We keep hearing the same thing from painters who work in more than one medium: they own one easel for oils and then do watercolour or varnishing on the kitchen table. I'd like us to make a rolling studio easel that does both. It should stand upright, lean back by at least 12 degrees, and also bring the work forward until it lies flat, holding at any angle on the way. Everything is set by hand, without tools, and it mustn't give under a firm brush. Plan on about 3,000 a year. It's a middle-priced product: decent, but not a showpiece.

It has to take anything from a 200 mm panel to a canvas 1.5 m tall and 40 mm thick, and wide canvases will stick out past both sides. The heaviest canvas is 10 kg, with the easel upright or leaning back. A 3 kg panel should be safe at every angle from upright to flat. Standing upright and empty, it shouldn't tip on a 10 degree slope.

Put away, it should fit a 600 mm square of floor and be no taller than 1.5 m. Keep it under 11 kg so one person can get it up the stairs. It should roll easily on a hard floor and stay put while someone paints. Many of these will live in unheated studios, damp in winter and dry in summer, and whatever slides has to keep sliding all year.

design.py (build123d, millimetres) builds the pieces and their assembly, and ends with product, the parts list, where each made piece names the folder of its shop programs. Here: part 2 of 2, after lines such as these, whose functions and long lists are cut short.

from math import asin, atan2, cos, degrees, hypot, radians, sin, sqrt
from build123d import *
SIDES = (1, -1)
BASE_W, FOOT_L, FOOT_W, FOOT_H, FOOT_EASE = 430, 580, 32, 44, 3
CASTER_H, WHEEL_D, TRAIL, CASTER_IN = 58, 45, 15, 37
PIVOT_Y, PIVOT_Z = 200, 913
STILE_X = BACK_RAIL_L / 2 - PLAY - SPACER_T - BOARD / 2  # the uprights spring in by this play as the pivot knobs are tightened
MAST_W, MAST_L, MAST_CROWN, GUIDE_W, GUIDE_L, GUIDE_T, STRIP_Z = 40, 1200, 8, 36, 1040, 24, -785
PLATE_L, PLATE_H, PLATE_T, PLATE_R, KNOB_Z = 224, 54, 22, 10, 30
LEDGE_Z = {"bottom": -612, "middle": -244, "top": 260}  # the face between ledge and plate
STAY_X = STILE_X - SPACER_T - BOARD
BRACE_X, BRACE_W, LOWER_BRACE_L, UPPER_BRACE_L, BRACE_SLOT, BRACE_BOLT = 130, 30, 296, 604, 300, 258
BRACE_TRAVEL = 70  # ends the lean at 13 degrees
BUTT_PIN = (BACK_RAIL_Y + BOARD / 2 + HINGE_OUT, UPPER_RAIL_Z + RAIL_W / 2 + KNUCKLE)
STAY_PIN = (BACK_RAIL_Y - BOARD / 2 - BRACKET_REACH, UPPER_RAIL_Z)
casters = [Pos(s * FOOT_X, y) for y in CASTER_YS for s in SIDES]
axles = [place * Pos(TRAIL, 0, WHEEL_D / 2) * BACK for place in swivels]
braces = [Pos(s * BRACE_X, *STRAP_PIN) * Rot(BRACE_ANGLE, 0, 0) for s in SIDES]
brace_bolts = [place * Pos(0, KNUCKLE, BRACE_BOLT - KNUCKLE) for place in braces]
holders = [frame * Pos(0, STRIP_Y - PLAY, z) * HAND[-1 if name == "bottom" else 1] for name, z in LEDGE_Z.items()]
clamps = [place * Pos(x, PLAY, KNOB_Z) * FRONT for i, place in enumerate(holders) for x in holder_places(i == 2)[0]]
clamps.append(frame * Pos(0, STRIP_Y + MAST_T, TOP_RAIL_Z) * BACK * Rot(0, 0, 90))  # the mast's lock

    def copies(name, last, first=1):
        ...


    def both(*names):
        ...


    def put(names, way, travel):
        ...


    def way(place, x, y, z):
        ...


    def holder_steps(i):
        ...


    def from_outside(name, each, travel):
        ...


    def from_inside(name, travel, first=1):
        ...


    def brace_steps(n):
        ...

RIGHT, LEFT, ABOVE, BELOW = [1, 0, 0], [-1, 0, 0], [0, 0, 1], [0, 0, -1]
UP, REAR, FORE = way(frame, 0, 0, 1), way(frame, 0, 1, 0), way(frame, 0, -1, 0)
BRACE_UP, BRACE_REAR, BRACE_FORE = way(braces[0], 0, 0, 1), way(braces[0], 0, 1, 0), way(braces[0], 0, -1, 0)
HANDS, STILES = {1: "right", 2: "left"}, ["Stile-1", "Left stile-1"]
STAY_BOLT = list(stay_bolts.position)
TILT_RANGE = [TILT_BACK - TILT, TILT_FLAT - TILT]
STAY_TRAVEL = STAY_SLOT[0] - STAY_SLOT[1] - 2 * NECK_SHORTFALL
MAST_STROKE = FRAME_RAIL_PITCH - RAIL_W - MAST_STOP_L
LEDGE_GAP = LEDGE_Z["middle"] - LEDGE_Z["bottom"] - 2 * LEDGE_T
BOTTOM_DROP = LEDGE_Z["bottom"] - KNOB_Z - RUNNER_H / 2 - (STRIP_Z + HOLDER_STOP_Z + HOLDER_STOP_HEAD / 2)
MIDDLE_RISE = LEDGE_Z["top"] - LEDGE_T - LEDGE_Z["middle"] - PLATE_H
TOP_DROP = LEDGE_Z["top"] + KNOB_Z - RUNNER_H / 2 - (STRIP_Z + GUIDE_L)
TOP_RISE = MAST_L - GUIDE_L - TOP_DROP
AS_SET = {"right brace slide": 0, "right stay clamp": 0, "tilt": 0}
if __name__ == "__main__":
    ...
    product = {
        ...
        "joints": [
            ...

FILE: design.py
            # The frame rises as it is tilted, and by hand as far as the stay clamps run in their slots.
            {"name": "lift", "type": "slide", "on": "pivot", "moves": "inner frame", "at": [0, PIVOT_Y, PIVOT_Z], "axis": UP, "holds_by": ["Pivot washer-1", "Stile-1"]},
            {"name": "mast", "type": "slide", "on": "inner frame", "moves": "mast", "at": list(clamps[5].position), "axis": UP, "range": [0, MAST_STROKE],
             "holds_by": ["Pressure plate-2", "Mast-1"]},
            # These two run until they meet the next holder as it is set; with that gone, they slide off the top of the guides
            {"name": "bottom holder", "type": "slide", "on": "inner frame", "moves": "bottom holder", "at": list(holders[0].position), "axis": UP,
             "range": [-BOTTOM_DROP, LEDGE_GAP], "holds_by": ["Long pressure plate-1", "Right guide-1"]},
            {"name": "middle holder", "type": "slide", "on": "inner frame", "moves": "middle holder", "at": list(holders[1].position), "axis": UP,
             "range": [-LEDGE_GAP, MIDDLE_RISE], "holds_by": ["Long pressure plate-2", "Right guide-1"]},
            {"name": "top holder", "type": "slide", "on": "mast", "moves": "top holder", "at": list(holders[2].position), "axis": UP,
             "range": [-TOP_DROP, TOP_RISE], "comes_out": True, "holds_by": ["Pressure plate-1", "Mast-1"]},
            *[joint for n, hand in HANDS.items() for joint in (
                {"name": f"{hand} stay", "type": "hinge", "on": "outer frame", "moves": f"{hand} stay", "at": [SIDES[n - 1] * STAY_X, *STAY_PIN], "axis": LEFT},
                {"name": f"{hand} stay clamp", "type": "slide", "on": "inner frame", "moves": f"{hand} stay clamp", "at": [SIDES[n - 1] * STILE_X, *STAY_BOLT[1:]], "axis": UP,
                 "range": [-STAY_TRAVEL, 0], "after": {"tilt": 0, "right brace slide": 0}, "holds_by": [f"Spacer-{n + 2}", STILES[n - 1]]},
                {"name": f"{hand} brace hinge", "type": "hinge", "on": "base", "moves": f"{hand} lower brace", "at": list(braces[n - 1].position), "axis": LEFT},
                {"name": f"{hand} brace slide", "type": "slide", "on": f"{hand} lower brace", "moves": f"{hand} upper brace", "at": list(brace_bolts[n - 1].position), "axis": BRACE_UP,
                 "range": [-BRACE_TRAVEL, 0], "holds_by": [f"Upper brace-{n}", f"Lower brace-{n}"]})],
            *[{"name": f"swivel {n + 1}", "type": "hinge", "on": "base", "moves": f"caster {n + 1}", "at": list((place * Pos(0, 0, CASTER_H - 10)).position), "axis": ABOVE}
              for n, place in enumerate(casters)],
            *[{"name": f"wheels {n + 1}", "type": "hinge", "on": f"caster {n + 1}", "moves": f"wheels {n + 1}", "at": list(place.position), "axis": way(place, 0, 0, 1)}
              for n, place in enumerate(axles)],
        ],
        "loops": [loop for n, hand in HANDS.items() for loop in (
            {"between": [f"{hand} stay", f"{hand} stay clamp"], "at": [SIDES[n - 1] * STAY_X, *STAY_BOLT[1:]], "axis": LEFT},
            {"between": [f"{hand} upper brace", "outer frame"], "at": [SIDES[n - 1] * BRACE_X, *BUTT_PIN], "axis": LEFT})],
        "stops": [
            *[{"joint": f"{hand} brace slide", "at": 0, "between": [f"Upper brace-{n}", f"Brace bolt-{n}"]} for n, hand in HANDS.items()],
            *[{"joint": f"{hand} brace slide", "at": -BRACE_TRAVEL, "between": [f"Upper brace-{n}", f"Brace stop-{n}"]} for n, hand in HANDS.items()],
            *[{"joint": f"{hand} stay clamp", "at": at, "between": [STILES[n - 1], f"Stay bolt-{n}"]} for n, hand in HANDS.items() for at in (-STAY_TRAVEL, 0)],
            {"joint": "tilt", "at": TILT_RANGE[0], "between": ["Stile-1", "Lower back rail-1"]},
            {"joint": "tilt", "at": TILT_RANGE[1], "between": ["Stile-1", "Pivot bolt-1"]},
            {"joint": "mast", "at": 0, "between": ["Mast stop-1", "Bottom frame rail-1"]},
            {"joint": "mast", "at": MAST_STROKE, "between": ["Mast stop-1", "Top frame rail-1"]},
            {"joint": "bottom holder", "at": -BOTTOM_DROP, "between": ["Runner-2", "Holder stop-1"]},
            {"joint": "bottom holder", "at": LEDGE_GAP, "between": ["Ledge-1", "Ledge-2"]},
            {"joint": "middle holder", "at": -LEDGE_GAP, "between": ["Ledge-2", "Ledge-1"]},
            {"joint": "middle holder", "at": MIDDLE_RISE, "between": ["Holder plate-2", "Ledge-3"]},
            {"joint": "top holder", "at": -TOP_DROP, "between": ["Top runner-1", "Right guide-1"]},
        ],
        "order": [
            {"put": ["Front base rail-1", "Rear base rail-1"]}, *from_outside("Base dowel", 4, 30),
            put(["Right foot-1"], RIGHT, 30), put(["Left foot-1"], LEFT, 30), *from_outside("Base screw", 2, 70),
            *[put([f"Caster plate-{n + 1}", copy, f"Caster wheels-{n + 1}"], BELOW, 20) for n, copy in enumerate(both("Brake caster", "Free caster"))],
            put(copies("Caster screw", 16), BELOW, 60),  # each wheel is swivelled clear of the screw that is being driven
            {"group": "frames", "steps": [
                {"put": ["Top frame rail-1", "Bottom frame rail-1"]}, put(["Tee nut-6"], FORE, 20),
                put(STILES[:1], RIGHT, 20), put(STILES[1:], LEFT, 20), *from_outside("Stile screw", 4, 55),
                put(["Right guide-1", "Left guide-1"], FORE, 30), put(copies("Guide screw", 8), REAR, 40), *from_outside("Holder stop", 1, 25),
                put(["Pressure plate-2"], FORE, 30), put(["Mast-1"], UP, GUIDE_L + 20), put(["Mast stop-1"], REAR, 20),
                put(both("Mast stop screw"), REAR, 40), put(["Stud knob-6"], REAR, 35),
                {"group": "stays", "steps": [
                    {"put": ["Upper back rail-1"]}, put(both("Stay bracket"), [0, -1, 0], 20), put(copies("Bracket screw", 4), [0, -1, 0], 45),
                    put(both("Stay"), [0, -1, 0], 40), *from_outside("Stay bush", 1, 25), *from_outside("Stay pin", 1, 35), *from_inside("Stay nut", 15)]},
                put(["@stays"], REAR, 60), put(copies("Spacer", 4, 3), FORE, 40),
                *from_outside("Stay bolt", 1, 60), *from_inside("Stay washer", 25), *from_inside("Stay knob", 25),
                {"group": "right side", "steps": [{"put": ["Right upright-1"]}, put(["Pivot bolt-1"], RIGHT, 60), put(["Spacer-1"], LEFT, 45), put(["Lower back rail-1"], LEFT, 20)]},
                put(["@right side"], RIGHT, 350),
                {"group": "left side", "steps": [{"put": ["Left upright-1"]}, put(["Pivot bolt-2"], LEFT, 60), put(["Spacer-2"], RIGHT, 45)]},
                put(["@left side"], LEFT, 45),
                *from_outside("Upright screw", 4, 55), *from_inside("Pivot washer", 25), *from_inside("Pivot knob", 25)]},
            put(["@frames"], ABOVE, 60), put(both("Foot washer"), BELOW, 40), *from_outside("Foot bolt", 1, 70),
            *from_inside("Foot washer", 20, 3), *from_inside("Foot nut", 20),
            # The lower bars are swung back while the screws go into the base rail
            *brace_steps(1), *brace_steps(2), {"put": copies("Strap screw", 4), "path": [[0, 0, 14], [0, -60, 0]]},
            put(both("Upper brace"), BRACE_REAR, 40), put(both("Brace washer"), BRACE_REAR, 25), put(both("Brace knob"), BRACE_REAR, 25),
            *[put([f"Rail hinge leaf-{n}", f"Upper brace leaf-{n}"], ABOVE, 20) for n in HANDS],
            put(copies("Butt screw", 4), ABOVE, 20), put(copies("Brace end screw", 4), BRACE_UP, 30),
            *[step for i, name in enumerate(LEDGE_Z) for step in (
                {"group": f"{name} holder", "steps": holder_steps(i)}, put([f"@{name} holder"], UP, STRIP_Z + MAST_L + PLATE_H - LEDGE_Z[name]))],
        ],
        "show": [
            {"move": {**AS_SET, "mast": 500, "top holder": 50, "middle holder": 250, "bottom holder": 250}, "seconds": 1.3},
            {"move": {**AS_SET, "mast": 0, "right brace slide": -BRACE_TRAVEL}, "seconds": 1.2},
            {"move": {**AS_SET, "right stay clamp": -190, "middle holder": 100, "bottom holder": 100}, "seconds": 1},
            {"move": {**AS_SET, "tilt": TILT_RANGE[1]}, "seconds": 1.5},
            {"move": {**AS_SET, "top holder": 0, "middle holder": 0, "bottom holder": 0}, "seconds": 1.5},
        ],
        "carries": [{"on": ["Ledge-1"], "newtons": 100}],  # a heavy canvas, with the frame upright or leaning back
        "spec": {"size": [None, FOOT_L, 1350], "grams": 9500},
    }
